We are a young company mapping the seabed, sampling water and inspecting fish farms for harbours and university groups. We need our own small uncrewed electric survey catamaran, and the first two must be in users' hands within five months.

1. Volume is 12 boats a year. We expect to change details after the first season.
2. Aim for €30,000 a boat ready to launch, and no more than €25,000 in tooling.
3. It travels on our trailer: at most 3.0 m long and 1.8 m wide, and 160 kg without payload.
4. It carries 110 kg on our instrument frame, between the hulls. The frame hangs on four 8 mm shackles, 590 mm apart across the boat and 500 mm along it.
5. It surveys at 1.5 m/s for 15 hours, and reaches 3.6 m/s. We would like 7 hours at that speed.
6. It pulls 890 N at a standstill, and turns on the spot without way on.
7. It works in salt water wherever there is 0.8 m of depth. At full speed it will sometimes bury its bows in a wave. Ashore it rests on its own underside.
8. Fully laden, it stays afloat with any one watertight space flooded. Everything above deck withstands spray and hosing to IP66.
9. It measures depth down to 200 m, sends back a live picture, and answers its radio at 5 km over open water.
10. It has a stop that a person can work by hand. Releasing the stop must not start the drives again.
11. It charges from our 29.2 V, 25 A lithium chargers without any hatch being opened.
12. One person can lift out the batteries and the drive electronics at the quayside with ordinary hand tools.

**Design reasoning**

I start with weight, because it settles the hulls. I budget 125 kg for the boat but expect nearer 145 kg; with 110 kg of payload each hull then carries 128 kg. A hard-chine hull 420 mm deep and about 316 mm wide at the top has some 0.060 m² of section under water when 165 mm of freeboard is left. 128 / 1.025 = 125 litres over 0.060 m² is 2.08 m of full section, which a 2.5 m hull with a fine bow can about supply.

The trailer would allow 1.8 m of width. That puts the hull centres 1,440 mm apart and lengthens the lever from payload rail to hull from 325 to 425 mm, so the crossbeams bend a third harder. I stay at 1,240 mm between centres and 1,600 mm overall.

**Steering with no way on**

One motor and a rudder would be cheaper, but a rudder has little force at a standstill. I put a thruster behind each hull and steer by their difference. With 445 N ahead on one side and the same astern on the other, the boat gets 445 × 1.24 = 552 N m of yaw.

Developing a sealed motor would use up the five months, so I buy the lower unit of a salt-water trolling motor: 24 V, 85 A continuous, 11 N m, propeller straight on the shaft. I estimate 10.2 N m and 78 A for 445 N at a standstill, which leaves 8% of torque. The bearings and seals are the unit's own. The propeller is 280 mm across with 175 mm pitch; at 1,430 rpm it would advance 0.175 × 1,430 / 60 = 4.2 m/s, so 3.6 m/s leaves 14% slip. I print it in PA12, since 24 a year do not pay for a mould and the pitch may change after trials.

The thruster hangs on a 316 tube, 30 × 3 mm. Thrust acts 260 mm below the clamp sleeve: 445 × 260 / 1,565 mm³ = 74 MPa, against roughly 200 MPa at yield. Three M8 bolts close the slit aluminium sleeve, so the leg needs no cross hole. At the transom, thrust ahead pulls on the upper two of four M8 bolts with 445 × 360 / 145 = 1.1 kN. Thrust astern pulls harder on the lower two, with 445 × 505 / 145 = 1.55 kN. Tapped aluminium bars take the bolts, and an ASA core behind the bars leads the load into the hull's sides.

**Seven hours at full speed**

I estimate 45 A a motor at 3.6 m/s. Seven hours then takes 2 × 45 × 25.6 × 7 = 16 kWh. The packs I can buy weigh 20.5 kg for 2.56 kWh, so that is about 129 kg of battery, and the boat passes 160 kg. I fit one 100 Ah pack in each hull, which gives 100 / 45 = 2.2 hours; the shortfall stays open until you answer my question below. At survey speed I estimate 17 hours.

**Skins that the tooling money can buy**

Glass fibre would be stiffer, but 24 hulls, 24 decks and 12 two-part pods mean a lot of hand lay-up. Injection tools for a 2.5 m hull are far outside €25,000. I form the skins from ASA sheet over one-sided tools, to a nominal 4 mm, then trim and drill them. The shapes need draft and generous radii, and the hull's sides may thin to 2 mm under the gunwale.

The softer skin needs frames. A bow buried at 3.6 m/s sees ½ × 1,025 × 3.6² = 6.6 kPa, plus 3.6 kPa of head: about 10 kPa. Amidships there is only the head. So frames and bulkheads stand at most 210 mm apart along the body, and the bow ribs 120 to 140 mm apart. All are flat ASA, cut from sheet without tools; the bow ribs also get bevelled edges to follow the skin.

Three bulkheads, at 520, 1,420 and 1,750 mm from the stern, make four watertight spaces in each hull. The fore bulkhead stands under the forward foot of the frame, so one plate does both jobs.

**A frame that bends tightly**

Two beams and two rails tie the hulls together. The rails are 590 mm apart because the instrument frame is, and their lugs are 500 mm apart. Each lug takes 270 N. That would bend a 32 × 2 mm rail to 217 N × 570 mm / 1,331 mm³ = 93 MPa. If waves double the load it would be 186 MPa, close to yield for soft 316. So I make the wall 3 mm: 217 × 570 / 1,815 = 68 MPa, or 136 MPa in those waves, for about 2 kg more on the pair. In still water the 40 × 2 mm beams are less loaded, at about 57 MPa. Waves that lift the hulls unevenly also twist the frame, and I have yet to work out that load; it may call for a thicker beam.

I would like aluminium for its weight. But the beam's axis is only 131 mm above its lower ends, and the foot's spigot needs 58 mm of straight tube. A bend radius of three diameters, 120 mm, leaves 11 mm. At 64 mm there are 67 mm, but the outer fibre stretches by 20 / 64 = 31%. 6061-T6 cracks at that; annealed 316 bears it.

The electronics ride in a pod on the beams, dry and high. Plastic grows more than steel: over 1,370 mm and 40 K, by 4.3 mm. The pod's bolts therefore slide in slots, 2.5 mm each way at each beam.

**Leads, hatches and the order of work**

The pack sits low on a tray, with controller, contactor and fuses on an aluminium shelf above it. The hatch opening is 200 × 380 mm; the 194 mm wide shelf and the 165 × 340 mm pack lift out through it. The motor leads pass glands in the aft bulkhead to a deck socket, then loop through a conduit into the top of the leg, so a thruster unplugs and comes away with its leg and bracket, by four bolts. A conduit joins each hull to the pod.

Transom bars, core, drains and ribs go into the open hull first, then the bulkheads with their fittings, then the battery cradle. The deck is bonded on last. No hand reaches behind the aft bulkhead after that, so its locknuts are potted and its glands unscrew from the battery bay. The space ahead of the bay is reached through a round hatch in the middle bulkhead, with the pack out. The feet are bonded into the welded frame before they are screwed down, and slots of 3 mm each way take up its error fore and aft. Pod, thrusters, packs and shelves follow.

**Check against the brief**

- Volume and five months: formed skins, cut plates and bought thrusters suit them; the schedule is to be tested.
- Price and tooling: not costed; I need quotes for both before release. The one-sided tools, the flat frames and the printed propeller serve them.
- Size: met, 2,704 mm from propeller to bow and 1,600 mm wide, against 3,000 and 1,800 mm.
- Mass: to be tested. The budget is 125 kg, but with the stainless frame and all fittings I expect nearer 145 kg.
- Payload: to be tested. The hanging points match, and at 136 MPa in waves the 3 mm rails keep about a third of their yield strength in hand. That leaves out fatigue at the lug welds, which has to be calculated before the frame is released.
- 15 hours at 1.5 m/s: to be tested, estimate 17. Top speed: to be tested. Seven hours at 3.6 m/s: missed, about 2. Seven would take four sets of packs, changed at the quay with both drive shelves lifted out each time: do you want them, or will two hours do?
- Pull of 890 N and turning on the spot: to be tested, with 8% of torque in hand.
- Depth of 0.8 m: to be tested. At a full-thrust start the stern squats, and I estimate 0.70 m of draught and only 45 mm of freeboard there. The legs do not tilt, so they must be kept off the bottom.
- Salt water: to be tested. A zinc anode guards each thruster, but a coated aluminium sleeve grips each stainless leg partly under water, and how to keep the two metals insulated there must be settled first.
- Buried bow: to be tested.
- Resting ashore: to be tested. The boat lies on the thrusters' skegs, for which I have no rated load and must get one from the maker, and on a bonded shoe under each forefoot. The bow would have to be chocked up to take out its drain plug. That would put hands under a propped boat, so the bow is pumped out from above instead, through its deck hatch. A hand pump must come with the boat, with a metre of hose to reach the first bow rib, where the water gathers ashore; neither is in the model yet.
- One space flooded: to be tested. I expect the laden boat to float, at worst with one stern corner awash. With both forward spaces of a hull flooded, its bow deck goes under.
- IP66: to be tested. The hatch seals are squeezed from 5 to 3.4 mm.
- Sounding to 200 m: to be tested, because the transducer works through the hull's skin, which saves a hole.
- Picture: to be tested for range. A camera on a mast feeds a video link.
- Radio at 5 km: to be tested. Antenna tops 1.1 m above the water and an operator's at 2 m see each other to about 8.8 km.
- Stop: met in the circuit. The button latches, and a separate reset and a radio command are needed before the drives run.
- Charging: met, with 25 A through a capped 30 A socket on each deck behind a 30 A fuse.
- Lifting out: missed with the batteries, to be tested with the drive shelf. Shelf and pack pass the hatch and the pack has its own handle, but 20.5 kg is a heavy lift for one person leaning over a hull. Each pack must be split into two of 50 Ah, 20.5 / 2 = about 10 kg each; whether both fit the tray, and how they share 85 A, has to be worked out.

The model that follows does not have the lighter packs yet, and they hold up its release.

design.py (build123d, millimetres) builds the pieces and their assembly, and ends with product, the parts list, where each made piece names the folder of its shop programs. Its other words: bodies: what moves as one, the first standing still; joins: how the copies of a body hold; joints: a tree, each at 0 in the pose drawn; cables: drawn only; order: each copy with the way it comes from, and how far; show: about six seconds of the product at work; carries: the load of its use; yearly: how many are made in a year; spec: the ratings, loads, sizes and flows of such a product; drives: what moves each axis; tools: tool points with their payload; balances: it walks, flies, swims or balances. Part 1 of 3:

FILE: design.py
"""AEROSEA 1, an uncrewed electric survey catamaran. x to starboard, y forward from the sterns, z up from the skegs."""
import functools
import math

from build123d import *


UP = (Align.CENTER, Align.CENTER, Align.MIN)
DOWN = (Align.CENTER, Align.CENTER, Align.MAX)
FLIP = Rot(180, 0, 0)
SIDES = (-1, 1)  # port, starboard


def sin(a):
    return math.sin(math.radians(a))


def cos(a):
    return math.cos(math.radians(a))


def tan(a):
    return math.tan(math.radians(a))


def facing(origin, z_dir, x_dir=(1, 0, 0)):
    return Plane(origin, x_dir, z_dir).location


def grid(xs, ys, on=Location()):
    return [on * Pos(x, y) for x in xs for y in ys]


def circle_of(count, pcd, on=Location(), start=0):
    return [on * Pos(pcd / 2 * cos(start + 360 * k / count), pcd / 2 * sin(start + 360 * k / count)) for k in range(count)]


def pm(v):
    return (-v, v)


# ---- Hulls and decks (z = 0 on the deck, x = 0 on the hull's centreline) ----
WALL = 4
LIP_DRAFT, LIP_R, COVE_R = 3, 8, 6
HULL_X, DECK_Z, BEAM_YS = 620, 740, (380, 1750)
DECK_HALF, DECK_LIP, DECK_EDGE_R, DECK_STERN_R, DECK_NOSE_R = 180, 20, 12, 24, 48
BODY_AFT, BODY_FORE = 600, 1840  # the parallel body
DECK_RUN_R, DECK_ENTRY_R = 10500, 1533
HULL_HALF, HULL_RUN_R, HULL_ENTRY_R, FLARE = 158, 11000, 1500, 7
SEAT, BOND, GLUE_LINE = 0.05, 0.2, 1  # adhesive where a piece seats on a plate, where it seats on the skin, and where it takes up the forming tolerance
GUNWALE_Z, GUNWALE_R, HULL_LIP = -WALL - BOND, 6, 17  # the gunwale turns out and down inside the deck's lip
SCRAP_R, TRIM_IN = 4, 12  # the formed sheet runs on from that lip, and is trimmed off
TRANSOM_Y, SHEER, RAKE, CORNER_R, STEM_R, CHINE_R = 22, -5, 3, 14, 20, 13
KEEL, KEEL_FORE, DEADRISE, KEEL_R, FOREFOOT_R = -420, 1320, 12, 60, 2800  # the keel runs straight aft, to carry the thrusters
FOREDECK_Y, FOREDECK_H, FOREDECK_IN, FOREDECK_LEAN, FOREDECK_R, FOREDECK_EDGE_R = 2020, 20, 18, 35, 36, 16
TRANSOM = facing((0, TRANSOM_Y, SHEER), (0, -cos(RAKE), -sin(RAKE)))
TRANSOM_BOLT_X, TRANSOM_ROWS = 96, (-75, -220)
TRANSOM_BOLTS = grid(pm(TRANSOM_BOLT_X), TRANSOM_ROWS)
DRAIN_X, DRAIN_YS, DRAIN_FLANGE, DRAIN_NECK, DRAIN_HOLE = -55, (485, 1260, 1455, 1790), (38, 3), (25, 11), 25.25  # a garboard drain for each watertight space, with a back nut
SHOE_YS, SHOE_W, SHOE_H, SHOE_RAMP, SHOE_TIP = (1540, 2160), 20, 20, 90, 3  # the forefoot takes the ground on a shoe, which keeps the drains 20 clear of it
ROUND_HATCHES = [Pos(0, 180), Pos(0, 2185, FOREDECK_H)]
ROUND_HATCH_D, ROUND_HATCH_CUT, ROUND_HATCH_T = 180, 142, 5
ROUND_HATCH_SCREWS = circle_of(6, 163)
HATCH, HATCH_SIZE = Pos(0, 1110), (250, 430)
HATCH_R, HATCH_IN, HATCH_RIM, FRAME_T = 40, 9, 16, 15
GASKET_T, GASKET_GAP = 5, 3.4  # closed-cell foam, free and squeezed
LID_Z = FRAME_T + GASKET_GAP + WALL
HATCH_SKIRT = LID_Z - 0.4  # the skirt lands before the foam is crushed
INSERT_D, INSERT_L = 6, 8  # heat-set insert M5
PULL_D, PULL_H, PULL_STUD, HATCH_PULL = 56, 7, 14, Pos(44, 0)
SOCKET_X, SOCKET_Y, SOCKET_CUT, SOCKET_T = 100, 72, 48, 6
SOCKET_SCREWS = grid(pm(28), pm(28))
CONDUIT_X, CONDUIT_Y = 115, 840
SENSOR_OUTLET, PANEL_HOLE = Pos(0, 1672), 22.3
ISOLATOR, CHARGE_SOCKET, VENT = Pos(0, 1375), Pos(-75, 1360), Pos(75, 1345)
CLEAR = {3: 3.4, 4: 4.5, 5: 5.5, 6: 6.6, 8: 9}  # clearance holes
FITTING_PLAY, TAPPING_CLEAR = 0.3, 5

# ---- Inside the hulls ----
BULKHEAD_T, BULKHEAD_YS = 5, (520, 1420, BEAM_YS[1])  # the laden boat floats with any one of a hull's four spaces flooded
GLAND_Z, MOTOR_GLAND_X, PROBE_GLAND_X, BULKHEAD_VENT_X = -52, 18, -54, 80  # all spaces breathe through the battery bay, toward which every gland's cap faces
BULKHEAD_HATCH = Pos(0, -170)  # in the middle bulkhead: with the pack out, an arm reaches the space ahead from the battery bay
SENSOR_BOX, SENSOR_BOX_Y, SENSOR_BOX_Z, SENSOR_PORT = (96, 30, 18), 1505, -130, (12, 10)  # on the hull's side, just behind that hatch
SENSOR_PORTS = grid((-33, -11, 11, 33), [0], Pos(0, 0, SENSOR_BOX[2] + SENSOR_PORT[1]))
RIB_T, RIB_DEPTH, RIB_FLOOR, RIB_R, LIMBER_R, LIMBER_Z = 6, 30, 50, 25, 14, 4
STERN_RIB_Y, MIDDLE_RIB_Y, FORE_RIB_Y = 200, 730, 1585  # with frames and bulkheads, they leave no flat panel longer than 210
BOW_RIB_YS = {"First bow rib": 1880, "Second bow rib": 2000, "Third bow rib": 2140, "Fourth bow rib": 2280}  # closer, for the 10 kPa of a bow that is buried at 3.6 m/s
BEVEL_STOCK = 0.5  # the bow ribs' edges are bevelled to the skin, for an even glue line
FOOT_FRAME_DEPTH, FOOT_BEAM_Z, CABLE_SLOT = 36, -95, (130, 20)
CRADLE_T, CRADLE_YS, FLOOR_Z, FLOOR_SCREW_X = 10, (940, 1120, 1300), -365, 55  # three shelf frames carry the battery tray, the after two the shelf
PILOT_D, PILOT_DEPTH, TAPPING_L = 3.4, 18, 16
SHELF_Y, SHELF_Z, SHELF_W, SHELF_L, SHELF_T, SHELF_R = 1060, -115, 194, 268, 4, 6  # over the pack and under the hatch, through which it lifts out
SHELF_SCREW_X, CORBEL_X, CORBEL_H = 92.5, 86.5, 24
TRAY_W, TRAY_L, TRAY_H, TRAY_T, TRAY_BEND = 176, 380, 30, 2, 3
BATTERY, BATTERY_POSTS, BATTERY_WELL, BATTERY_GRIP = (165, 340, 230), ((-45, 140), (45, 140)), (80, 130, 45), 18
STRAP_YS, STRAP_W, STRAP_T = pm(95), 25, 1.5
PACK_PLAY = 3  # at each end
STOP_W, STOP_RELIEF, STOP_SPAN = 70, 4, BATTERY[1] + 2 * (TRAY_T + PACK_PLAY)
STOP_ROOT = STOP_SPAN / 2 - TRAY_T - TRAY_BEND
TRAY_WINDOWS, WINDOW_R = [((0, y), (120, 124)) for y in pm(84)], 12  # middle and size
BLOCK_L, BLOCK_Z, BLOCK_H, BLOCK_HALVES = 120, -310, 215, (92, 118)
BACKING_T, TRANSOM_BACKING, EYE_BACKING = 12, (208, 24), (72, 48, 10)
BACKING_WINDOWS = [((0, y), (64, 28)) for y in pm(24)]  # the bar between them is bonded on the foot frame, or on the fore bulkhead, which it seals
CORE_T, CORE_ROWS, CORE_DEPTH, CORE_WINDOW = 10, (-55, -240), WALL + BOND + BACKING_T + SEAT, ((84, -108), (72, -188))
CORE_RELIEF = (11, 3)  # across and deep: blind, for the tips of the transom bolts where the skin is thin
SHELF = Pos(0, SHELF_Y, SHELF_Z)
SHELF_SCREWS = grid(pm(SHELF_SCREW_X), [y - SHELF_Y for y in CRADLE_YS[:2]], Pos(0, 0, SHELF_T))
TRAY = Pos(0, CRADLE_YS[1], FLOOR_Z)
TRAY_SCREWS = grid(pm(FLOOR_SCREW_X), pm(CRADLE_YS[2] - CRADLE_YS[1]), Pos(0, 0, TRAY_T))
PACK = TRAY * Pos(0, 0, TRAY_T)
EAR_T = 3
# drive gear: place on the shelf, screw holes, terminals (x, y, top)
GEAR = {
    "Controller": ((0, -68), grid(pm(82), pm(19)), [(x, 15, 46) for x in (-54, -18, 18, 54)] + [(-62, -22, 40)]),
    "Contactor": ((52, 30), grid([0], pm(35)), [(0, 13, 66), (0, -13, 66), (-19, 0, 60)]),
    "Fuse holder": ((0, 110), grid(pm(66), [0]), [(x, 0, 34) for x in (0, 44, -44)]),
    "Junction box": ((-42, 45), grid(pm(30), [0]), [(x, y, 30) for y in pm(8) for x in (-14, 0, 14)]),
}
GEAR_AT = {name: Pos(*spec[0], SHELF_T) for name, spec in GEAR.items()}
GEAR_SCREWS = [GEAR_AT[name] * hole for name, spec in GEAR.items() for hole in spec[1]]
PROBE_YS, TRANSDUCER_Y, BILGE_X = (140, 800, 1480, 1930), 1360, 45


def on_bottom(x, y, t):
    """A place on the hull's bottom, x from the keel along its slope and t inside the skin; its z points into the hull."""
    rise = math.degrees(math.asin(max(0, y - KEEL_FORE) / FOREFOOT_R))
    panel = Pos(0, min(y, KEEL_FORE), KEEL) * Rot(0, -math.copysign(DEADRISE, x), 0)
    return panel * Pos(x, 0, FOREFOOT_R) * Rot(rise, 0, 0) * Pos(0, 0, t - FOREFOOT_R)


DRAINS = [on_bottom(DRAIN_X, y, 0) * FLIP for y in DRAIN_YS]
PROBES = [on_bottom(BILGE_X, y, WALL + BOND / 2) for y in PROBE_YS]
TRANSDUCER = on_bottom(BILGE_X, TRANSDUCER_Y, WALL + BOND / 2)

# ---- Frame ----
BEAM_Z, BEAM_D, BEAM_WALL, BEAM_R = DECK_Z + 153, 40, 2, 64
FOOT_W, FOOT_L, FOOT_T, FOOT_PILOT = 120, 100, 8, 20
FOOT_SCREWS, FOOT_SLIDE = grid(pm(45), pm(35)), 3  # slots take up the frame's tolerance fore and aft
COLLAR_D, COLLAR_H, SPIGOT_D, SPIGOT_H, CROSS_BOLT_Z, CROSS_HOLE = 50, 14, 35.6, 72, 50, 8.5
SPIGOT = [(0, 1 - FOOT_T), (9.4, 1 - FOOT_T), (9.8, 1.4 - FOOT_T), (9.8, 0), (COLLAR_D / 2, 0), (COLLAR_D / 2, COLLAR_H - 1), (COLLAR_D / 2 - 1, COLLAR_H),
          (SPIGOT_D / 2, COLLAR_H), (SPIGOT_D / 2, SPIGOT_H - 1.5), (SPIGOT_D / 2 - 1.5, SPIGOT_H), (0, SPIGOT_H)]
BEAM_DROP = BEAM_Z - DECK_Z - FOOT_T - COLLAR_H
BEAM_HOLE_Z = CROSS_BOLT_Z - COLLAR_H - BEAM_DROP
RAIL_X, RAIL_D, RAIL_WALL, RAIL_SPAN = 295, 32, 3, BEAM_YS[1] - BEAM_YS[0]
RAIL_L, COPE_PLAY = RAIL_SPAN - 28, 0.1
SADDLE_X, SADDLE_L, SADDLE_W, SADDLE_H, SADDLE_WALL, SADDLE_HOLE_X = 86, 76, 46, 40, 3, 22
PAD_W, PAD_T, PAD_GAP, POD_WASHER = 34, 6, 5, (6.8, 19, 2)  # the pad free and squeezed
# The pod's bolts tighten on spacers, which slide in slots of the saddles as the pod grows in the sun
POD_SPACER, SPACER_HOLE, POD_SLIDE = (6.4, 10, WALL + PAD_GAP + SADDLE_WALL), 10.5, 2.5
PAYLOAD_Y, LUG_SPAN = 1200, 500  # 110 kg hung from the four lugs floats the boat level
LUG_W, LUG_DROP, LUG_R, LUG_HOLE, LUG_T = 50, 16, 14, 11, 5  # for an 8 mm shackle or an M10 bolt

# ---- Pod (z = 0 on the tub's flange) ----
POD_FLOOR, POD_ROOF = -128, 152
POD_Z = BEAM_Z + SADDLE_H + PAD_GAP - POD_FLOOR
POD_HALF, POD_AFT, POD_SHOULDER, POD_NOSE, POD_NOSE_HALF, POD_R = 180, 235, 1700, 1960, 104, 12
TUB_LEAN = dict(side=-9, aft=-22, bow=-9, nose=-36)
TOP_LEAN = dict(side=5, aft=13, bow=10, nose=20)
SLOPE_Y, SLOPE_ANGLE = 1450, 12
TUB_RIM, TOP_RIM, TUB_LIP, TOP_LIP, SEAM_LINE, SEAM_W = 24, 29, 1.2, -7, 10.5, 14
TOP_FLANGE = GASKET_GAP + WALL
BOW_ANGLE = math.degrees(math.atan2(POD_HALF - POD_NOSE_HALF, POD_NOSE - POD_SHOULDER))
SEAM_YS = range(430, 1681, 250)
SEAM_SCREWS = (grid(pm(POD_HALF + SEAM_LINE), SEAM_YS) + grid((-150, 0, 150), [POD_AFT - SEAM_LINE]) + grid(pm(65), [POD_NOSE + SEAM_LINE])
               + grid(pm((POD_HALF + POD_NOSE_HALF) / 2 + SEAM_LINE / cos(BOW_ANGLE)), [(POD_SHOULDER + POD_NOSE) / 2]))


def pod_side(s, y, z):
    lean = (TOP_LEAN if z > 0 else TUB_LEAN)["side"]
    return facing((s * (POD_HALF - z * tan(lean)), y, z), (s * cos(lean), 0, sin(lean)), (0, s, 0))


def pod_stern(x, z):
    return facing((x, POD_AFT + z * tan(TOP_LEAN["aft"]), z), (0, -cos(TOP_LEAN["aft"]), sin(TOP_LEAN["aft"])))


def pod_slope(y):
    return Pos(0, y, POD_ROOF - (y - SLOPE_Y) * tan(SLOPE_ANGLE)) * Rot(-SLOPE_ANGLE, 0, 0)


POD_HATCH, POD_HATCH_SIZE, POD_PULL = Pos(0, 800, POD_ROOF), (290, 620), Pos(-78, -135)
POD_BOLTS = [Pos(s * SADDLE_X + x, y, POD_FLOOR + WALL) for y in BEAM_YS for s in SIDES for x in pm(SADDLE_HOLE_X)]
POD_CONDUITS = [pod_side(s, 680, -74) for s in SIDES]
SENSOR_SOCKETS = [pod_side(s, 725, -28) for s in SIDES]
PAYLOAD_SOCKET = pod_side(-1, PAYLOAD_Y, -60)
COAX_GLANDS, BOND_GLAND = [pod_side(s, 470, -50) for s in SIDES], pod_side(1, 1655, -72)
SIDE_HANDLE, ROOF_HANDLE = (120, 54, 22), (80, 32, 15)  # hole spacing, height, grip
SIDE_HANDLES = [pod_side(s, y, 122) for s in SIDES for y in (550, 1330)]
ROOF_HANDLE_AT = Pos(0, 1340, POD_ROOF)
HANDLE_BACKING = (150, 34, 3)
HANDLE_HOLES = [p for h in SIDE_HANDLES for p in grid(pm(SIDE_HANDLE[0] / 2), [0], h)] + grid(pm(ROOF_HANDLE[0] / 2), [0], ROOF_HANDLE_AT)
LAMPS, LAMP_SIZE, LAMP_SCREW_X = [pod_stern(s * 85, 126) for s in SIDES], (112, 24, 8), 48
LAMP_HOLES = [p for lamp in LAMPS for p in grid(pm(LAMP_SCREW_X), [0], lamp)]
ANTENNA_X, ANTENNA_Y, ANTENNA_Z, ANTENNA_D, ANTENNA_L, ANTENNA_STUD = 195, 310, 139, 20, 495, 16
BRACKET_T, BRACKET_W, BRACKET_LEG, BRACKET_NOSE, BRACKET_BEND, BRACKET_HOLE_DOWN, BRACKET_HOLE_Y = 4, 46, 42, 17, 4, 29, 15
BRACKET_NOSE_R = 12
BRACKET_REACH = ANTENNA_X - POD_HALF + ANTENNA_Z * tan(TOP_LEAN["side"])
ANTENNAS = [Pos(s * ANTENNA_X, ANTENNA_Y, ANTENNA_Z) * Rot(0, 0, 90 - 90 * s) for s in SIDES]
BRACKET_HOLES = [p for s in SIDES for p in grid(pm(BRACKET_HOLE_Y), [-BRACKET_HOLE_DOWN], pod_side(s, ANTENNA_Y, ANTENNA_Z))]
MAST = Pos(0, 355, POD_ROOF)
MAST_FLANGE, MAST_FLOOR, MAST_FOOT_H, COLUMN_D, COLUMN_BORE, COLUMN_TOP, WING_Z, ROD_D, ROD_TOP, HEAD_Z, CAMERA_Z = 5, 8, 32, 20, 8.3, 138, 110, 8, 428, 410, 447
MAST_FOOT = [(0, 0), (32, 0), (32, MAST_FLANGE - 1), (31, MAST_FLANGE), (20, MAST_FLANGE), (14, MAST_FOOT_H), (COLUMN_D / 2 + 0.15, MAST_FOOT_H), (COLUMN_D / 2 + 0.15, MAST_FLOOR), (0, MAST_FLOOR)]
MAST_SCREWS = circle_of(3, 52, start=90)
CAMERA_SIZE = (60, 30, 50)
CAMERA_GLAND = Pos(0, 425, POD_ROOF)
MODEM_PUCK = Pos(78, 350, POD_ROOF)
GNSS_FOOT, GNSS_FLANGE, GNSS_POST_D, GNSS_POST_WALL, GNSS_POST_Z, GNSS_Z = pod_slope(1750), 5, 12, 2, 12, 118
GNSS_FOOT_H, GNSS_COLLAR = 42, (GNSS_POST_D + 0.3, 20, 10)
GNSS_SCREWS, PLUMB = circle_of(3, 44, start=90), Rot(SLOPE_ANGLE, 0, 0)
STOP_BUTTON, RESET_BUTTON = pod_slope(1880), pod_slope(1850) * Pos(-65, 0)

# ---- Inside the pod ----
POST_H, RACK_W, RACK_L, RACK_H, RACK_T, RACK_BEND = 25, 228, 556, 20, 3, 4  # the tray lifts out through the hatch
RACK = Pos(0, POD_HATCH.position.Y, POD_FLOOR + WALL + POST_H)
RACK_POSTS = grid(pm(90), (-262, 0, 262))
RACK_WINDOWS = [*[((x, -215), (52, 70)) for x in pm(35)], ((-54, 80), (76, 90)), ((60, 80), (64, 90)), ((-48, 200), (84, 84))]  # middle and size
BOARD_W, BOARD_L, BOARD_T, SPACER_H, HEADER_H = 150, 100, 1.6, 10, 7.7
BOARD = Pos(0, -215, RACK_T + SPACER_H)
BOARD_HOLES, BOARD_HOLE_D = grid((-69, 0, 69), pm(44)), 3.2
TERMINALS = {"port": (-48, 33), "autopilot": (0, 33), "starboard": (48, 33), "stop": (-58, -33), "payload": (-42, -33), "leak": (-22, -33), "lamps": (2, -33), "loads": (44, -33)}
# electronics: place on the rack, case, sockets
UNITS = {"Autopilot": ((0, -70), (46, 90, 30), 4), "Telemetry radio": ((-78, -70), (42, 70, 20), 2), "Video link": ((78, -70), (50, 80, 26), 4),
         "Computer": ((-54, 80), (100, 110, 42), 4), "Router": ((60, 80), (86, 110, 30), 5), "Sounder module": ((40, 217), (70, 90, 28), 3)}
UNIT_EAR, SOCKET_PITCH, SOCKET_H = 12, 18, 5
UNIT_AT = {name: Pos(*spec[0], RACK_T) for name, spec in UNITS.items()}
UNIT_SCREWS = [p for name, spec in UNITS.items() for p in grid([0], pm((spec[1][1] + UNIT_EAR) / 2), UNIT_AT[name])]
POD_PROBE = Pos(-30, 450, POD_FLOOR + WALL)

# ---- Transom bracket and leg ----
PLATE_T, PLATE_SHAPE = 8, ((124, -50), (108, -245))
BEDDING = 0.3  # sealant
PLATE_FACE = BEDDING + PLATE_T
LEG_Y, LEG_D, LEG_WALL, LEG_TOP, LEG_PITCH, LEG_THREAD = -80, 30, 3, -36, 1.5, 37
SLEEVE_D, SLEEVE_WALL, SLEEVE_Z, SLEEVE_L = 38, 4, -325, 270
LEG_CHAMFER, SLEEVE_BORE, SLEEVE_LEAD = 1, 30.5, 1  # the sleeve is bored after welding, to slide over the coated leg
SLIT, WEB_T, WEB_TOP, WEB_HEEL, WEB_TOE = 4, 6, -60, -242, 26  # the sleeve is slit between two webs
PINCH_Y, PINCH_ZS = LEG_Y + 32, (-85, -192, -299)

# ---- Thruster, the bought lower unit of a trolling motor (z aft along the shaft from the leg's axis, y up) ----
SHAFT_Z = 155
CASE_D, CASE_FORE, CASE_AFT, CASE_SEAM, BELL_L, BELL_AFT_D = 110, -160, 45, 1, 30, 92
NOSE_STRAIGHT, NOSE_R, NOSE_TURN = 15, 80, 45
NOSE_KNEE = (CASE_D / 2 - NOSE_R * (1 - cos(NOSE_TURN)), CASE_FORE - NOSE_STRAIGHT - NOSE_R * sin(NOSE_TURN))
NOSE_TIP = NOSE_KNEE[1] - NOSE_KNEE[0] / cos(NOSE_TURN) * (1 - sin(NOSE_TURN))
TIE_BOLTS, TIE_SINK = circle_of(2, 74, start=90), (13, 7)
BOSS_D, BOSS_TOP, BOSS_DEPTH, BOSS_THREAD = 44, 100, 34, 30  # M30 x 1.5 for the leg; the leads leave through a seal in its floor
LEAD_X, LEAD_D = 5.5, 7.5
LEG_FOOT = SHAFT_Z + BOSS_TOP - BOSS_DEPTH - DECK_Z
LEG_L = LEG_TOP - LEG_FOOT
SKEG_T, SKEG = 10, [(-95, 5 - CASE_D / 2), (5, -SHAFT_Z), (45, -SHAFT_Z), (36, 5 - CASE_D / 2)]
ANODE_Y, ANODE_D, ANODE_H, ANODE_SEAT = -90, 60, 14, 7
SHAFT_D, SHAFT_PLAY, SHAFT_END, PIN_Z, PIN_D, PIN_L, PROP_Z, NUT_Z = 12, 0.1, 124, 83, 5, 32, 77, 108
PROP_D, PROP_PITCH, BLADES, HUB_L, NUT_WELL = 280, 175, 3, 46, 32
BLADE = [(28, 50, 11), (55, 62, 9), (85, 72, 6.5), (112, 62, 4.5), (130, 40, 3.2), (PROP_D / 2 - 0.5, 12, 2.2)]  # radius, chord, thickness

# ---- Fittings: thread, across flats, body, height, bore ----
FITTING_TAIL, LOCKNUT_T = 14, 5
GLAND_M12, GLAND_M16, CONDUIT_M25 = (12, 16, 15, 20, 6.5), (16, 20, 19, 24, 8.2), (25, 44, 43, 42, 18)
CONDUIT_D = 34.5
SOCKET_M20, OUTLET_M20, VENT_M12 = (20, 25, 18, 17, 8), (20, 27, 18, 23, 8), (12, 17, 17, 9, 0)
OUTLET_HEX = 11


# ---- Shapes that several pieces share ----
def lathe_section(points):
    with BuildSketch(Plane.XZ) as section:
        Polygon(*points, align=None)
    return section.sketch


def holes(places, d, depth, over=1):
    """Cuts a hole into the part being built at each place, against its z."""
    with Locations(*[p * Pos(0, 0, over) for p in places]):
        Cylinder(d / 2, depth + over, align=DOWN, mode=Mode.SUBTRACT)


def drilled(places, d, depth, tap=None, tap_depth=0):
    """Cuts blind holes that end in the drill's point; a thread is drawn at its major diameter."""
    mouth = [(tap / 2, 1), (tap / 2, -tap_depth), (d / 2, -tap_depth)] if tap else [(d / 2, 1)]
    tool = Solid.revolve(lathe_section([(0, 1), *mouth, (d / 2, -depth), (0, -depth - d / 2 / tan(59))]).face(), 360, Axis.Z)
    with Locations(*places):
        add(tool, mode=Mode.SUBTRACT)


def ring(bore, outside, high, edge=0):
    with BuildPart() as part:
        Cylinder(outside / 2, high, align=UP)
        Cylinder(bore / 2, high, align=UP, mode=Mode.SUBTRACT)
        if edge:
            chamfer(part.edges().filter_by(GeomType.CIRCLE), edge)
    return part.part


def trapezoid(shape, r):
    (top, high), (bottom, low) = shape
    with BuildSketch() as outline:
        Polygon((-bottom, low), (bottom, low), (top, high), (-top, high), align=None)
        fillet(outline.vertices(), r)
    return outline.sketch


def channel(width, high, t, r):
    with BuildSketch(Plane.XZ) as section:
        with BuildSketch(mode=Mode.PRIVATE) as room:
            with Locations((0, t)):
                Rectangle(width - 2 * t, high, align=(Align.CENTER, Align.MIN))
            fillet(room.vertices().group_by(Axis.Y)[0], r)
        Rectangle(width, high, align=(Align.CENTER, Align.MIN))
        fillet(section.vertices().group_by(Axis.Y)[0], r + t)
        add(room.sketch, mode=Mode.SUBTRACT)
    return section.sketch


def fair_line(aft, fore, aft_r, fore_r, inset, reach=950):
    """A straight from aft to fore that falls away in an arc at each end that has a radius, closed on its hollow side."""
    f = math.degrees(math.asin(reach / fore_r))
    p, q = (aft, -inset), (fore + (fore_r - inset) * sin(f), (fore_r - inset) * cos(f) - fore_r)
    with BuildSketch() as line:
        with BuildLine():
            Line(p, (fore, -inset))
            if aft_r:
                a = math.degrees(math.asin(700 / aft_r))
                p = (aft - (aft_r - inset) * sin(a), (aft_r - inset) * cos(a) - aft_r)
                TangentArc((aft, -inset), p, tangent=(-1, 0))
            TangentArc((fore, -inset), q, tangent=(1, 0))
            Polyline(p, (p[0], -700), (q[0], -700), q)
        make_face()
    return line.sketch.face()


def deck_plan(inset, aft=0, corner=DECK_STERN_R, nose=DECK_NOSE_R):
    with BuildSketch() as plan:
        add(Plane((DECK_HALF, 0, 0), (0, 1, 0), (0, 0, -1)) * fair_line(BODY_AFT, BODY_FORE, DECK_RUN_R, DECK_ENTRY_R, inset))
        mirror(about=Plane.YZ, mode=Mode.INTERSECT)
        with Locations((0, aft + inset)):
            Rectangle(500, 3000, align=(Align.CENTER, Align.MIN), mode=Mode.INTERSECT)
        fillet(plan.vertices().sort_by(Axis.Y)[-1], nose - inset)
        fillet(plan.vertices().group_by(Axis.Y)[0], corner - inset)
    face = plan.sketch.face()
    return face if face.normal_at().Z > 0 else -face


@functools.cache
def hull_body(t):
    """The hard-chine hull as a solid, t inside its skin."""
    side = Plane((HULL_HALF, 0, SHEER), (0, 1, 0), (-sin(FLARE), 0, -cos(FLARE)))
    vee = Plane((0, 0, KEEL), (0, 1, 0), (-cos(DEADRISE), 0, -sin(DEADRISE)))
    with BuildPart() as walls:
        extrude(side * fair_line(BODY_AFT, BODY_FORE, HULL_RUN_R, HULL_ENTRY_R, t), amount=600, both=True)
        mirror(about=Plane.YZ, mode=Mode.INTERSECT)
        split(bisect_by=Plane(TRANSOM).offset(-t), keep=Keep.BOTTOM)
        split(bisect_by=Plane.XY.offset(WALL), keep=Keep.BOTTOM)
        split(bisect_by=Plane.XY.offset(KEEL - 20))
        fillet([e for e in walls.edges() if e.bounding_box().size.Z > 300 and e.center().Y < 100], CORNER_R - t)
        fillet([e for e in walls.edges() if e.bounding_box().size.Z > 300 and abs(e.center().X) < 1], STEM_R - t)
    with BuildPart() as hull:
        extrude(vee * fair_line(-100, KEEL_FORE, None, FOREFOOT_R, t, reach=1250), amount=400, both=True)
        mirror(about=Plane.YZ, mode=Mode.INTERSECT)
        fillet([e for e in hull.edges() if abs(e.center().X) < 0.1 and e.center().Z < KEEL + 120 and e.bounding_box().size.Y > 300], KEEL_R - t)
        add(walls.part, mode=Mode.INTERSECT)
        bottom = [f for f in hull.faces() if f.normal_at().Z < -0.6]
        fillet([e for f in bottom for e in f.edges() if sum(e in g.edges() for g in bottom) == 1], CHINE_R - t)
    return hull.part


def cove(level, r):
    """Rounds the root of the body that stands on the flange at level, in the part being built."""
    flange = [f for f in faces().filter_by(Plane.XY) if abs(f.center().Z - level) < 0.01]
    fillet(flange[0].inner_wires()[0].edges(), r)


def moulding(body, plan, level, lip, way, t, edge=LIP_R, root=COVE_R):
    """The solid under a skin, t inside it: a flange at level whose edge turns back to lip, and a body that stands on it toward way."""
    far, near = lip - way * 12, level - way * t
    outline = Pos(0, 0, far) * plan(t - 12 * tan(LIP_DRAFT))
    with BuildPart() as plug:
        extrude(outline if way > 0 else -outline, amount=abs(near - far), taper=LIP_DRAFT)
        fillet(plug.faces().sort_by(Axis.Z)[-1 if way > 0 else 0].edges(), edge - t)
        if body:
            add(body(t))
            cove(near, root + t)
    return plug.part


def skin(plug, lip, way):
    with BuildPart() as shell:
        add(plug(0))
        split(bisect_by=Plane.XY.offset(lip), keep=Keep.TOP if way > 0 else Keep.BOTTOM)
        add(plug(WALL), mode=Mode.SUBTRACT)
    return shell.part


# ---- Hulls ----
@functools.cache
def hull_plug(t):
    """The solid over the formed sheet, t inside the hull's skin."""
    under, scrap = WALL - t, -HULL_LIP - SCRAP_R
    gunwale = moulding(None, lambda i: deck_plan(i + WALL + GLUE_LINE), GUNWALE_Z, -DECK_LIP, 1, under, edge=DECK_EDGE_R - WALL)
    with BuildPart() as plug:
        extrude(Pos(0, 0, scrap - under) * deck_plan(-t - 2 * SCRAP_R), amount=2 * SCRAP_R + 2 * WALL - scrap, taper=-LIP_DRAFT)
        add(gunwale, mode=Mode.SUBTRACT)
        cove(scrap - under, SCRAP_R + under)
        add(hull_body(t))
        cove(GUNWALE_Z - under, GUNWALE_R + t)
    return plug.part


HULL_HOLES = [([TRANSOM * p for p in TRANSOM_BOLTS], CLEAR[8]), (DRAINS, DRAIN_HOLE)]


def make_hull():
    with BuildPart() as hull:
        add(hull_plug(0))
        add(hull_plug(WALL), mode=Mode.SUBTRACT)
        extrude(deck_plan(WALL), amount=-KEEL, both=True, mode=Mode.INTERSECT)
        with BuildSketch(Plane.XY.offset(-HULL_LIP)):
            add(deck_plan(0))
            add(deck_plan(TRIM_IN), mode=Mode.SUBTRACT)
        extrude(amount=-3 * SCRAP_R, mode=Mode.SUBTRACT)
        for places, d in HULL_HOLES:
            holes(places, d, WALL + 1)
    return hull.part


def foredeck(t):
    low = -WALL - 2
    inset = FOREDECK_IN + t / cos(FOREDECK_LEAN) + low * tan(FOREDECK_LEAN)
    with BuildPart() as pad:
        extrude(Pos(0, 0, low) * deck_plan(inset, FOREDECK_Y - FOREDECK_IN, FOREDECK_R + FOREDECK_IN, DECK_NOSE_R + 4), amount=FOREDECK_H - t - low, taper=FOREDECK_LEAN)
        fillet(pad.faces().sort_by(Axis.Z)[-1].edges(), FOREDECK_EDGE_R - t)
    return pad.part


@functools.cache
def deck_plug(t):
    return moulding(foredeck, deck_plan, 0, -DECK_LIP, 1, t, edge=DECK_EDGE_R)


def socket_at(s):
    return Pos(-s * SOCKET_X, SOCKET_Y)


def conduit_at(s):
    return Pos(-s * CONDUIT_X, CONDUIT_Y)


def eyes_at(s):
    return [Pos(s * 114, 65) * Rot(0, 0, 90), Pos(0, 2325, FOREDECK_H) * Rot(0, 0, 90)]


def deck_holes(s):
    return [([socket_at(s) * p for p in SOCKET_SCREWS] + [h * p for h in ROUND_HATCHES for p in ROUND_HATCH_SCREWS], CLEAR[4]),
            (eyes_at(s) + [Pos(0, y) * p for y in BEAM_YS for p in FOOT_SCREWS], CLEAR[8]), ([VENT], VENT_M12[0] + FITTING_PLAY),
            ([SENSOR_OUTLET, CHARGE_SOCKET], SOCKET_M20[0] + FITTING_PLAY), ([ISOLATOR], PANEL_HOLE), ([conduit_at(s)], CONDUIT_M25[0] + FITTING_PLAY),
            ([socket_at(s)], SOCKET_CUT), (ROUND_HATCHES, ROUND_HATCH_CUT)]


def hatch_plan(size, inset):
    with BuildSketch() as plan:
        RectangleRounded(size[0] - 2 * inset, size[1] - 2 * inset, HATCH_R - inset)
    return plan.sketch.face()


def deck(s):
    with BuildPart() as part:
        add(skin(deck_plug, -DECK_LIP, 1))
        for places, d in deck_holes(s):
            holes(places, d, WALL + 0.5)
        extrude(HATCH * hatch_plan(HATCH_SIZE, HATCH_IN + HATCH_RIM), amount=WALL + 1, both=True, mode=Mode.SUBTRACT)
    return part.part


def make_port_deck():
    return deck(-1)


def make_starboard_deck():
    return deck(1)


def fall(along, r, gap):
    """How far a line gap off the skin lies inside a straight side or keel, along past the start of its arc."""
    return r - math.sqrt((r - WALL - gap) ** 2 - max(0, along) ** 2)


def half_room(y, z, gap=GLUE_LINE):
    inside = max(fall(BODY_AFT - y, HULL_RUN_R, gap), fall(y - BODY_FORE, HULL_ENTRY_R, gap))
    return HULL_HALF - inside / cos(FLARE) + (z - SHEER) * tan(FLARE)


def keel_at(y):
    return KEEL + fall(y - KEEL_FORE, FOREFOOT_R, BOND if y < KEEL_FORE else SEAT) / cos(DEADRISE)  # on the forefoot, a plate's fore edge seats first


def hull_section(y, t):
    """A plate t thick across the hull at y: it is seated on the bottom, and has a glue line at the sides."""
    aft, keel, roll = y - t / 2, keel_at(y + t / 2), GUNWALE_Z + GLUE_LINE
    chine = half_room(aft, keel) / (1 - tan(FLARE) * tan(DEADRISE))
    with BuildSketch() as section:
        side = [(chine, keel + chine * tan(DEADRISE)), (half_room(aft, roll), roll), (2 * DECK_HALF, roll), (2 * DECK_HALF, roll + WALL)]
        Polygon((0, keel), *side, *[(-x, z) for x, z in side[::-1]], align=None)
        fillet(section.vertices().group_by(Axis.Y)[2].sort_by(Axis.X)[1:3], GUNWALE_R + WALL + GLUE_LINE)
        fillet(section.vertices().group_by(Axis.Y)[1], CHINE_R - WALL)
        fillet(section.vertices().sort_by(Axis.Y)[0], KEEL_R - WALL)
        split(bisect_by=Plane.XZ.offset(WALL + SEAT))
    return section.sketch


def open_section(y, t):
    with BuildSketch() as section:
        add(hull_section(y, t))
        with Locations((0, keel_at(y) + LIMBER_Z)):
            Circle(LIMBER_R, mode=Mode.SUBTRACT)  # limber hole
    return section.sketch


def window(y, top, depth):
    return trapezoid([(half_room(y, z) - depth, z) for z in (top, keel_at(y) + RIB_FLOOR)], RIB_R)


def foot_seat():
    with BuildSketch() as seat:  # carries the foot's backing
        Rectangle(FOOT_W + 2 * GLUE_LINE, 2 * (WALL + BACKING_T + SEAT))
    return seat.sketch


def bulkhead(y, glands=(), hatch=None):
    with BuildPart() as part:
        with BuildSketch():
            add(hull_section(y, BULKHEAD_T))
            if y in BEAM_YS:
                add(foot_seat(), mode=Mode.SUBTRACT)
            for x, size in [(BULKHEAD_VENT_X, VENT_M12), (PROBE_GLAND_X, GLAND_M12), *glands]:
                with Locations((x, GLAND_Z)):
                    Circle((size[0] + FITTING_PLAY) / 2, mode=Mode.SUBTRACT)
            if hatch:
                with Locations(hatch):
                    Circle(ROUND_HATCH_CUT / 2, mode=Mode.SUBTRACT)
                    with Locations(*ROUND_HATCH_SCREWS):
                        Circle(CLEAR[4] / 2, mode=Mode.SUBTRACT)
        extrude(amount=BULKHEAD_T)
    return part.part


def make_aft_bulkhead():
    return bulkhead(BULKHEAD_YS[0], [(x, GLAND_M16) for x in pm(MOTOR_GLAND_X)])


def make_middle_bulkhead():
    return bulkhead(BULKHEAD_YS[1], hatch=BULKHEAD_HATCH)


def make_fore_bulkhead():
    return bulkhead(BULKHEAD_YS[2])


def make_foot_frame():
    with BuildPart() as frame:
        with BuildSketch():
            add(open_section(BEAM_YS[0], RIB_T))
            add(foot_seat(), mode=Mode.SUBTRACT)
            add(window(BEAM_YS[0], FOOT_BEAM_Z, FOOT_FRAME_DEPTH), mode=Mode.SUBTRACT)
            with Locations((0, GLAND_Z)):
                SlotOverall(*CABLE_SLOT, mode=Mode.SUBTRACT)
        extrude(amount=RIB_T)
    return frame.part


def rib(y):
    with BuildPart() as part:
        with BuildSketch():
            add(open_section(y, RIB_T))
            add(window(y, 2 * RIB_R, RIB_DEPTH), mode=Mode.SUBTRACT)
        extrude(amount=RIB_T)
    return part.part


def make_stern_rib():
    return rib(STERN_RIB_Y)


def make_middle_rib():
    return rib(MIDDLE_RIB_Y)


def make_fore_rib():
    return rib(FORE_RIB_Y)


def bow_rib_blank(y):
    """It is cut to the hull's section at its aft face, with stock for the bevels; ahead of the step it rises into the foredeck."""
    aft, top = y - RIB_T / 2, -WALL - SEAT
    keel, side = keel_at(aft) - BEVEL_STOCK, lambda z: half_room(aft, z) + BEVEL_STOCK
    chine = side(keel) / (1 - tan(FLARE) * tan(DEADRISE))
    half = [(chine, keel + chine * tan(DEADRISE)), (side(top), top)]
    if y > FOREDECK_Y:
        half.append((half_room(y + RIB_T / 2, top) - FOREDECK_H * tan(FOREDECK_LEAN), top + FOREDECK_H))
    with BuildSketch() as blank:
        Polygon((0, keel), *half, *[(-x, z) for x, z in half[::-1]], align=None)
        fillet(blank.vertices().group_by(Axis.Y)[1], RIB_R)
        with Locations((0, keel_at(y) + LIMBER_Z)):
            Circle(LIMBER_R, mode=Mode.SUBTRACT)  # limber hole
        add(window(y, 2 * RIB_R, RIB_DEPTH), mode=Mode.SUBTRACT)
    return blank.sketch


def bow_bevels(y):
    """The planes of the skin at a bow rib, facing out: port side, both halves of the bottom, starboard side."""
    faces = ((y - RIB_T / 2, RIB_T), (y + RIB_T / 2, 0))
    port, starboard = ([Vector(s * half_room(at, 0), 0, z) for at, z in faces] for s in SIDES)
    keel = [Vector(0, keel_at(at), z) for at, z in faces]
    edges = ((port, FLARE - 90), (keel, -DEADRISE), (keel, DEADRISE), (starboard, 90 - FLARE))
    return [Plane(aft, z_dir=(fore - aft).cross(Vector(cos(heading), sin(heading)))) for (aft, fore), heading in edges]


def bow_rib(y):
    with BuildPart() as part:
        extrude(bow_rib_blank(y), amount=RIB_T, dir=(0, 0, 1))
        for plane in bow_bevels(y):
            split(bisect_by=plane, keep=Keep.BOTTOM)
    return part.part


def make_first_bow_rib():
    return bow_rib(BOW_RIB_YS["First bow rib"])


def make_second_bow_rib():
    return bow_rib(BOW_RIB_YS["Second bow rib"])


def make_third_bow_rib():
    return bow_rib(BOW_RIB_YS["Third bow rib"])


def make_fourth_bow_rib():
    return bow_rib(BOW_RIB_YS["Fourth bow rib"])


def under_keel(y, out):
    """The point (y, z) that lies out beyond the forefoot's rounded keel, near y."""
    along = y - KEEL_FORE
    drop = math.sqrt((FOREFOOT_R - KEEL_R) ** 2 - along ** 2)
    return Vector(y, KEEL + (FOREFOOT_R - drop) / cos(DEADRISE)) + Vector(along, -drop * cos(DEADRISE)).normalized() * (KEEL_R + out)


def make_keel_shoe():
    aft, fore = SHOE_YS
    with BuildPart() as shoe:
        with BuildSketch():
            with BuildLine():
                seat = ThreePointArc(*[under_keel(y, SEAT) for y in (aft, (aft + fore) / 2, fore)])
                sole = ThreePointArc(*[under_keel(y, SHOE_H) for y in (aft + SHOE_RAMP, (aft + fore) / 2, fore - SHOE_RAMP)])
                for end, y in enumerate(SHOE_YS):
                    Polyline(seat @ end, under_keel(y, SHOE_TIP), sole @ end)
            make_face()
        extrude(amount=SHOE_W)
    return shoe.part


FRAME_PILOTS = [facing((u, z, CRADLE_T / 2), (0, 1, 0)) for x, z in ((FLOOR_SCREW_X, FLOOR_Z), (SHELF_SCREW_X, SHELF_Z)) for u in pm(x)]


def make_shelf_frame():
    edge = lambda z: (half_room(CRADLE_YS[1], z) - RIB_DEPTH, z)
    side = [(TRAY_W / 2 + 2, FLOOR_Z), edge(SHELF_Z - 2 * CORBEL_H), (CORBEL_X, SHELF_Z - CORBEL_H), (CORBEL_X, SHELF_Z), edge(SHELF_Z), edge(0)]
    with BuildPart() as frame:
        with BuildSketch():
            add(open_section(CRADLE_YS[1], CRADLE_T))
            with BuildSketch(mode=Mode.PRIVATE) as room:  # the pack passes between the corbels
                Polygon(*side, *[(-x, z) for x, z in side[::-1]], align=None)
                fillet(room.vertices().group_by(Axis.Y)[0] + room.vertices().group_by(Axis.Y)[1], TRAY_BEND + TRAY_T)
            add(room.sketch, mode=Mode.SUBTRACT)
        extrude(amount=CRADLE_T)
        drilled(FRAME_PILOTS, PILOT_D, PILOT_DEPTH)
    return frame.part


BLOCK_SECTION = [(-BLOCK_HALVES[0], 0), (BLOCK_HALVES[0], 0), (BLOCK_HALVES[1], BLOCK_H), (-BLOCK_HALVES[1], BLOCK_H)]


def make_buoyancy_block():
    with BuildPart() as block:
        with BuildSketch():
            Polygon(*BLOCK_SECTION, align=None)
        extrude(amount=BLOCK_L)
    return block.part


def backing(wide, long, t, r, places, d):
    with BuildPart() as plate:
        with BuildSketch():
            RectangleRounded(wide, long, r)
        extrude(amount=t)
        holes([p * Pos(0, 0, t) for p in places], d, t)
    return plate.part


BAR_HOLES = grid(pm(TRANSOM_BOLT_X), [0])


def make_transom_backing():
    return backing(*TRANSOM_BACKING, BACKING_T, 5, BAR_HOLES, 8)  # M8


def make_transom_core():
    """Leads the thrust from the backing bars into the hull's sides, and closes their holes."""
    corners = [(TRANSOM * Pos(0, row, -CORE_DEPTH)).position for row in CORE_ROWS]
    with BuildPart() as core:
        with BuildSketch():
            add(trapezoid([(half_room(p.Y, p.Z, BOND), row) for p, row in zip(corners, CORE_ROWS)], 4))
            add(trapezoid(CORE_WINDOW, 20), mode=Mode.SUBTRACT)
        extrude(amount=CORE_T)
        drilled(up(TRANSOM_BOLTS, CORE_T), *CORE_RELIEF)
    return core.part


def make_foot_backing():
    with BuildPart() as plate:
        add(backing(FOOT_W, FOOT_L, BACKING_T, 12, FOOT_SCREWS, 8))  # M8
        extrude(windows(BACKING_WINDOWS), amount=BACKING_T, mode=Mode.SUBTRACT)
    return plate.part


def make_eye_backing():
    return backing(*EYE_BACKING, 16, [Location()], 8)  # M8


def windows(sizes):
    with BuildSketch() as shapes:
        for middle, size in sizes:
            with Locations(middle):
                RectangleRounded(*size, WINDOW_R)
    return shapes.sketch


def make_battery_tray():
    with BuildPart() as tray:
        extrude(channel(TRAY_W, TRAY_H, TRAY_T, TRAY_BEND), amount=TRAY_L / 2, both=True)
        with Locations(*grid([0], pm(STOP_ROOT + TRAY_H))):
            Box(STOP_W + 2 * STOP_RELIEF, 2 * TRAY_H, 3 * TRAY_T, mode=Mode.SUBTRACT)
        extrude(Rot(0, 0, 90) * channel(STOP_SPAN, TRAY_H, TRAY_T, TRAY_BEND), amount=STOP_W / 2, both=True)  # end stops
        holes(TRAY_SCREWS, TAPPING_CLEAR, TRAY_T)
        extrude(windows(TRAY_WINDOWS), amount=TRAY_T, mode=Mode.SUBTRACT)
    return tray.part


def make_drive_shelf():
    with BuildPart() as shelf:
        with BuildSketch():
            RectangleRounded(SHELF_W, SHELF_L, SHELF_R)
            with Locations(*[(math.copysign(SHELF_W / 2, p.position.X), p.position.Y) for p in SHELF_SCREWS]):
                SlotCenterToCenter(SHELF_W - 2 * SHELF_SCREW_X, TAPPING_CLEAR, mode=Mode.SUBTRACT)
        extrude(amount=SHELF_T)
        holes(GEAR_SCREWS, 4, SHELF_T)  # M4
    return shelf.part


# ---- Hatches ----
def hatch_screws(size):
    x, y = (v / 2 - HATCH_IN - HATCH_RIM / 2 for v in size)
    count = round(size[1] / 150)
    return grid(pm(x), [(y - 30) * (2 * k / (count - 1) - 1) for k in range(count)]) + grid([0], pm(y))


def hatch_ring(size, t, d):
    with BuildPart() as part:
        with BuildSketch():
            add(hatch_plan(size, HATCH_IN))
            add(hatch_plan(size, HATCH_IN + HATCH_RIM), mode=Mode.SUBTRACT)
        extrude(amount=t)
        holes([p * Pos(0, 0, t) for p in hatch_screws(size)], d, t)
    return part.part


def lid_plug(size, t):
    return moulding(None, lambda i: hatch_plan(size, i), 0, -HATCH_SKIRT, 1, t)


def lid(size, pull):
    with BuildPart() as part:
        add(skin(functools.partial(lid_plug, size), -HATCH_SKIRT, 1))
        holes(hatch_screws(size), CLEAR[5], WALL + 0.5)
        holes([pull], CLEAR[6], WALL + 0.5)
    return part.part


def make_hatch_frame():
    return hatch_ring(HATCH_SIZE, FRAME_T, INSERT_D)


def make_hatch_gasket():
    return hatch_ring(HATCH_SIZE, GASKET_T, CLEAR[5])


def make_hatch_lid():
    return lid(HATCH_SIZE, HATCH_PULL)


def make_pod_hatch_frame():
    return hatch_ring(POD_HATCH_SIZE, FRAME_T, INSERT_D)


def make_pod_hatch_gasket():
    return hatch_ring(POD_HATCH_SIZE, GASKET_T, CLEAR[5])


def make_pod_hatch_lid():
    return lid(POD_HATCH_SIZE, POD_PULL)


def make_insert():
    with BuildPart() as insert:
        Cylinder(INSERT_D / 2, INSERT_L, align=DOWN)
        holes([Location()], 5, INSERT_L)
    return insert.part


def make_lid_pull():
    r = PULL_D / 2
    with BuildPart() as pull:
        revolve(lathe_section([*shank(6, PULL_STUD), (r, 0), (r, PULL_H - 2), (r - 2, PULL_H), (r - 8, PULL_H), (r - 8, PULL_H - 2), (r - 5, 2.5), (0, 2.5)]), Axis.Z)  # undercut for the fingertips
    return pull.part


def make_inspection_ring():
    with BuildPart() as part:
        r, t = ROUND_HATCH_D / 2, ROUND_HATCH_T
        revolve(lathe_section([(64, -18), (70, -18), (70, 0), (r, 0), (r, t - 2), (r - 2, t), (69, t), (69, 1), (64, 1)]), Axis.Z)
        holes([p * Pos(0, 0, t) for p in ROUND_HATCH_SCREWS], CLEAR[4], t)
    return part.part

def make_inspection_cover():
    with BuildPart() as cover:
        revolve(lathe_section([(0, -9), (60, -9), (60, -16), (64, -16), (64, 1), (68.5, 1), (68.5, ROUND_HATCH_T), (0, ROUND_HATCH_T)]), Axis.Z)
        with BuildSketch(Plane.XY.offset(ROUND_HATCH_T)) as wells:
            Circle(48)
            Rectangle(100, 16, mode=Mode.SUBTRACT)  # grip between two finger wells
            fillet(wells.vertices().filter_by(lambda v: abs(v.Y) < 9), 5)
        extrude(amount=-11, mode=Mode.SUBTRACT)
    return cover.part


# ---- Frame ----
def make_foot_plate():
    with BuildPart() as plate:
        with BuildSketch():
            RectangleRounded(FOOT_W, FOOT_L, 18)
            Circle(FOOT_PILOT / 2, mode=Mode.SUBTRACT)
            with Locations(*FOOT_SCREWS):
                SlotCenterToCenter(2 * FOOT_SLIDE, CLEAR[8], rotation=90, mode=Mode.SUBTRACT)
        extrude(amount=FOOT_T)
    return plate.part


SPIGOT_HOLE = facing((0, -SPIGOT_D / 2, CROSS_BOLT_Z), (0, -1, 0))


def make_foot_spigot():
    with BuildPart() as spigot:
        revolve(lathe_section(SPIGOT), Axis.Z)
        holes([SPIGOT_HOLE], CROSS_HOLE, SPIGOT_D + 1)
    return spigot.part


BEAM_HOLES = [facing((x, -BEAM_D / 2, BEAM_HOLE_Z), (0, -1, 0)) for x in pm(HULL_X)]


def make_beam():
    with BuildPart() as beam:
        with BuildLine(Plane.XZ):
            FilletPolyline((-HULL_X, -BEAM_DROP), (-HULL_X, 0), (HULL_X, 0), (HULL_X, -BEAM_DROP), radius=BEAM_R)
        with BuildSketch(Plane((-HULL_X, 0, -BEAM_DROP))):
            Circle(BEAM_D / 2)
            Circle(BEAM_D / 2 - BEAM_WALL, mode=Mode.SUBTRACT)
        sweep()
        holes(BEAM_HOLES, CROSS_HOLE, BEAM_D + 1)
    return beam.part


def make_rail():
    with BuildPart() as rail:
        with BuildSketch(Plane.YZ):
            Circle(RAIL_D / 2)
            Circle(RAIL_D / 2 - RAIL_WALL, mode=Mode.SUBTRACT)
        extrude(amount=RAIL_L / 2, both=True)
        with Locations(*[(x, 0) for x in pm(RAIL_SPAN / 2)]):
            Cylinder(BEAM_D / 2 + COPE_PLAY, 2 * RAIL_D, mode=Mode.SUBTRACT)  # coped to the beams
    return rail.part


def make_payload_lug():
    with BuildPart() as lug:
        with BuildSketch():
            Polygon((-LUG_W / 2, 0), (-LUG_R, -LUG_DROP - LUG_R), (LUG_R, -LUG_DROP - LUG_R), (LUG_W / 2, 0), align=None)
            fillet(vertices().group_by(Axis.Y)[0], LUG_R)
            with Locations((0, -LUG_DROP)):
                Circle(LUG_HOLE / 2, mode=Mode.SUBTRACT)
        extrude(amount=LUG_T)
    return lug.part


SADDLE_HOLES = [Pos(0, y) * FLIP for y in pm(SADDLE_HOLE_X)]


def saddle_slots():
    with BuildSketch() as slots:
        with Locations(*grid([0], pm(SADDLE_HOLE_X))):
            SlotCenterToCenter(2 * POD_SLIDE, SPACER_HOLE)
    return slots.sketch


def make_pod_saddle():
    with BuildPart() as saddle:
        extrude(channel(SADDLE_W, SADDLE_H, SADDLE_WALL, SADDLE_WALL), amount=SADDLE_L / 2, both=True)
        extrude(saddle_slots(), amount=SADDLE_WALL, mode=Mode.SUBTRACT)
    return saddle.part


def make_pod_pad():
    with BuildPart() as pad:
        with BuildSketch():
            RectangleRounded(PAD_W, SADDLE_L, 4)
        extrude(amount=PAD_T)
        holes(SADDLE_HOLES, SPACER_HOLE, PAD_T)
    return pad.part


# ---- Pod ----
def pod_plan(out):
    """The outline at the seam, out beyond the walls."""
    with BuildSketch() as plan:
        half = [(POD_HALF, POD_AFT), (POD_HALF, POD_SHOULDER), (POD_NOSE_HALF, POD_NOSE)]
        Polygon(*half, *[(-x, y) for x, y in half[::-1]], align=None)
        fillet(plan.vertices(), POD_R)
        offset(amount=out)
    return plan.sketch.face()


def pod_body(lean, level, t):
    """The faceted pod between the seam and level, t inside its skin."""
    way = 1 if level > 0 else -1
    walls = [((0, POD_AFT), 270, lean["aft"]), ((0, POD_NOSE), 90, lean["nose"])]
    for s in SIDES:
        walls += [((s * POD_HALF, 0), 90 - 90 * s, lean["side"]), ((s * POD_HALF, POD_SHOULDER), 90 - s * (90 - BOW_ANGLE), lean["bow"])]
    with BuildPart() as body:
        with Locations((0, POD_AFT + 900)):
            Box(600, 2200, abs(level) - t, align=UP if way > 0 else DOWN)
        for at, heading, a in walls:
            split(bisect_by=Plane((*at, 0), z_dir=(cos(heading) * cos(a), sin(heading) * cos(a), sin(a))).offset(-t), keep=Keep.BOTTOM)
        if way > 0:
            split(bisect_by=Plane(pod_slope(SLOPE_Y)).offset(-t), keep=Keep.BOTTOM)
        fillet([e for e in body.edges() if abs(e.center().Z) > 1], POD_R - t)
    return body.part


@functools.cache
def tub_plug(t):
    def body(i):
        with BuildPart() as part:
            add(pod_body(TUB_LEAN, POD_FLOOR, i))
            extrude(part.faces().sort_by(Axis.Z)[-1], amount=2)
        return part.part
    return moulding(body, lambda i: pod_plan(TUB_RIM - i), -WALL, TUB_LIP, -1, t, edge=LIP_R - 0.5, root=4)


@functools.cache
def top_plug(t):
    return moulding(functools.partial(pod_body, TOP_LEAN, POD_ROOF), lambda i: pod_plan(TOP_RIM - i), TOP_FLANGE, TOP_LIP, 1, t, root=4)


TUB_HOLES = [(SEAM_SCREWS, CLEAR[4]), (POD_BOLTS, SPACER_HOLE), ([*COAX_GLANDS, BOND_GLAND], GLAND_M12[0] + FITTING_PLAY),
             ([*SENSOR_SOCKETS, PAYLOAD_SOCKET], SOCKET_M20[0] + FITTING_PLAY), (POD_CONDUITS, CONDUIT_M25[0])]
TOP_HOLES = [([Pos(0, 0, TOP_FLANGE) * p for p in SEAM_SCREWS] + LAMP_HOLES + BRACKET_HOLES + [MAST * p for p in MAST_SCREWS] + [GNSS_FOOT * p for p in GNSS_SCREWS], CLEAR[4]),
             (HANDLE_HOLES + LAMPS, CLEAR[6]), ([GNSS_FOOT], 9), ([CAMERA_GLAND, MODEM_PUCK], GLAND_M12[0] + FITTING_PLAY), ([STOP_BUTTON, RESET_BUTTON], PANEL_HOLE)]


def make_pod_tub():
    with BuildPart() as tub:
        add(skin(tub_plug, TUB_LIP, -1))
        for places, d in TUB_HOLES:
            holes(places, d, WALL + 0.5)
    return tub.part


def make_pod_top():
    with BuildPart() as top:
        add(skin(top_plug, TOP_LIP, 1))
        for places, d in TOP_HOLES:
            holes(places, d, WALL + 0.5)
        extrude(POD_HATCH * hatch_plan(POD_HATCH_SIZE, HATCH_IN + HATCH_RIM), amount=WALL + 1, both=True, mode=Mode.SUBTRACT)
    return top.part


def make_pod_gasket():
    with BuildPart() as gasket:
        with BuildSketch():
            add(pod_plan(SEAM_LINE + SEAM_W / 2))
            add(pod_plan(SEAM_LINE - SEAM_W / 2), mode=Mode.SUBTRACT)
            with Locations(*SEAM_SCREWS):
                Circle(CLEAR[4] / 2, mode=Mode.SUBTRACT)
        extrude(amount=GASKET_T)
    return gasket.part


def make_handle_backing():
    return backing(*HANDLE_BACKING, 10, grid(pm(SIDE_HANDLE[0] / 2) + pm(ROOF_HANDLE[0] / 2), [0]), CLEAR[6])


RACK_TAPS = [(UNIT_SCREWS, 4), ([Pos(0, 0, -SPACER_H) * BOARD * p for p in BOARD_HOLES], 3)]


def make_equipment_tray():
    with BuildPart() as tray:
        extrude(channel(RACK_W, RACK_H, RACK_T, RACK_BEND), amount=RACK_L / 2, both=True)
        holes([p * Pos(0, 0, RACK_T) for p in RACK_POSTS], CLEAR[5], RACK_T)
        for places, d in RACK_TAPS:
            holes(places, d, RACK_T)
        extrude(windows(RACK_WINDOWS), amount=RACK_T, mode=Mode.SUBTRACT)
    return tray.part


def make_power_board():
    with BuildPart() as board:
        with BuildSketch():
            Rectangle(BOARD_W, BOARD_L)
            with Locations(*BOARD_HOLES):
                Circle(BOARD_HOLE_D / 2, mode=Mode.SUBTRACT)
        extrude(amount=BOARD_T)
    return board.part


def make_antenna_bracket():
    lean, t = TOP_LEAN["side"], BRACKET_T
    corner = Vector(-BRACKET_REACH, 0)
    down, off = Vector(sin(lean), -cos(lean)), Vector(cos(lean), sin(lean))
    foot = corner + down * BRACKET_LEG
    with BuildPart() as bracket:
        with BuildSketch(Plane.XZ) as section:
            inner = corner + Vector(t / tan((90 - lean) / 2), -t)
            Polygon((BRACKET_NOSE, 0), corner, foot, foot + off * t, inner, (BRACKET_NOSE, -t), align=None)
            fillet(section.vertices().sort_by_distance(corner)[0], BRACKET_BEND + t)
            fillet(section.vertices().sort_by_distance(inner)[0], BRACKET_BEND)
        extrude(amount=BRACKET_W / 2, both=True)
        fillet(bracket.edges().filter_by(Axis.Z).group_by(Axis.X)[-1], BRACKET_NOSE_R)
        holes([Location()], ANTENNA_STUD + FITTING_PLAY, t)
        at = corner + down * BRACKET_HOLE_DOWN + off * t
        holes([facing((at.X, y, at.Y), (off.X, 0, off.Y), (0, 1, 0)) for y in pm(BRACKET_HOLE_Y)], CLEAR[4], t + 1)
    return bracket.part


def make_mast_foot():
    with BuildPart() as foot:
        revolve(lathe_section(MAST_FOOT), Axis.Z)
        holes([p * Pos(0, 0, MAST_FLANGE) for p in MAST_SCREWS], CLEAR[4], MAST_FLANGE)
    return foot.part


WING_HOLE = facing((0, -COLUMN_D / 2, WING_Z - MAST_FLOOR), (0, -1, 0))


def make_mast_column():
    with BuildPart() as column:
        add(ring(COLUMN_BORE, COLUMN_D, COLUMN_TOP - MAST_FLOOR))
        holes([WING_HOLE], 5, COLUMN_D / 2)  # M5
    return column.part


def make_mast_rod():
    with BuildPart() as rod:
        Cylinder(ROD_D / 2, ROD_TOP - MAST_FLOOR, align=UP)
    return rod.part


def make_receiver_foot():
    with BuildPart() as foot:
        with Locations(PLUMB * Pos(0, 0, -6)):
            Cone(14, 10, GNSS_FOOT_H + 6, align=UP)
        split(bisect_by=Plane.XY)
        Cylinder(29, GNSS_FLANGE, align=UP)
        holes([PLUMB * Pos(0, 0, GNSS_FOOT_H)], GNSS_POST_D + 0.3, GNSS_FOOT_H - GNSS_POST_Z)
        holes([PLUMB * Pos(0, 0, GNSS_FOOT_H)], GNSS_POST_D - 2 * GNSS_POST_WALL, 50)
        holes([p * Pos(0, 0, GNSS_FLANGE) for p in GNSS_SCREWS], CLEAR[4], GNSS_FLANGE)
    return foot.part


GNSS_POST_L = GNSS_Z + 6 - GNSS_POST_Z


def make_receiver_post():
    return ring(GNSS_POST_D - 2 * GNSS_POST_WALL, GNSS_POST_D, GNSS_POST_L)


# ---- Transom bracket and leg ----
def make_transom_plate():
    with BuildPart() as plate:
        with BuildSketch():
            add(trapezoid(PLATE_SHAPE, 12))
            with Locations(*TRANSOM_BOLTS):
                Circle(CLEAR[8] / 2, mode=Mode.SUBTRACT)
        extrude(amount=PLATE_T)
    return plate.part
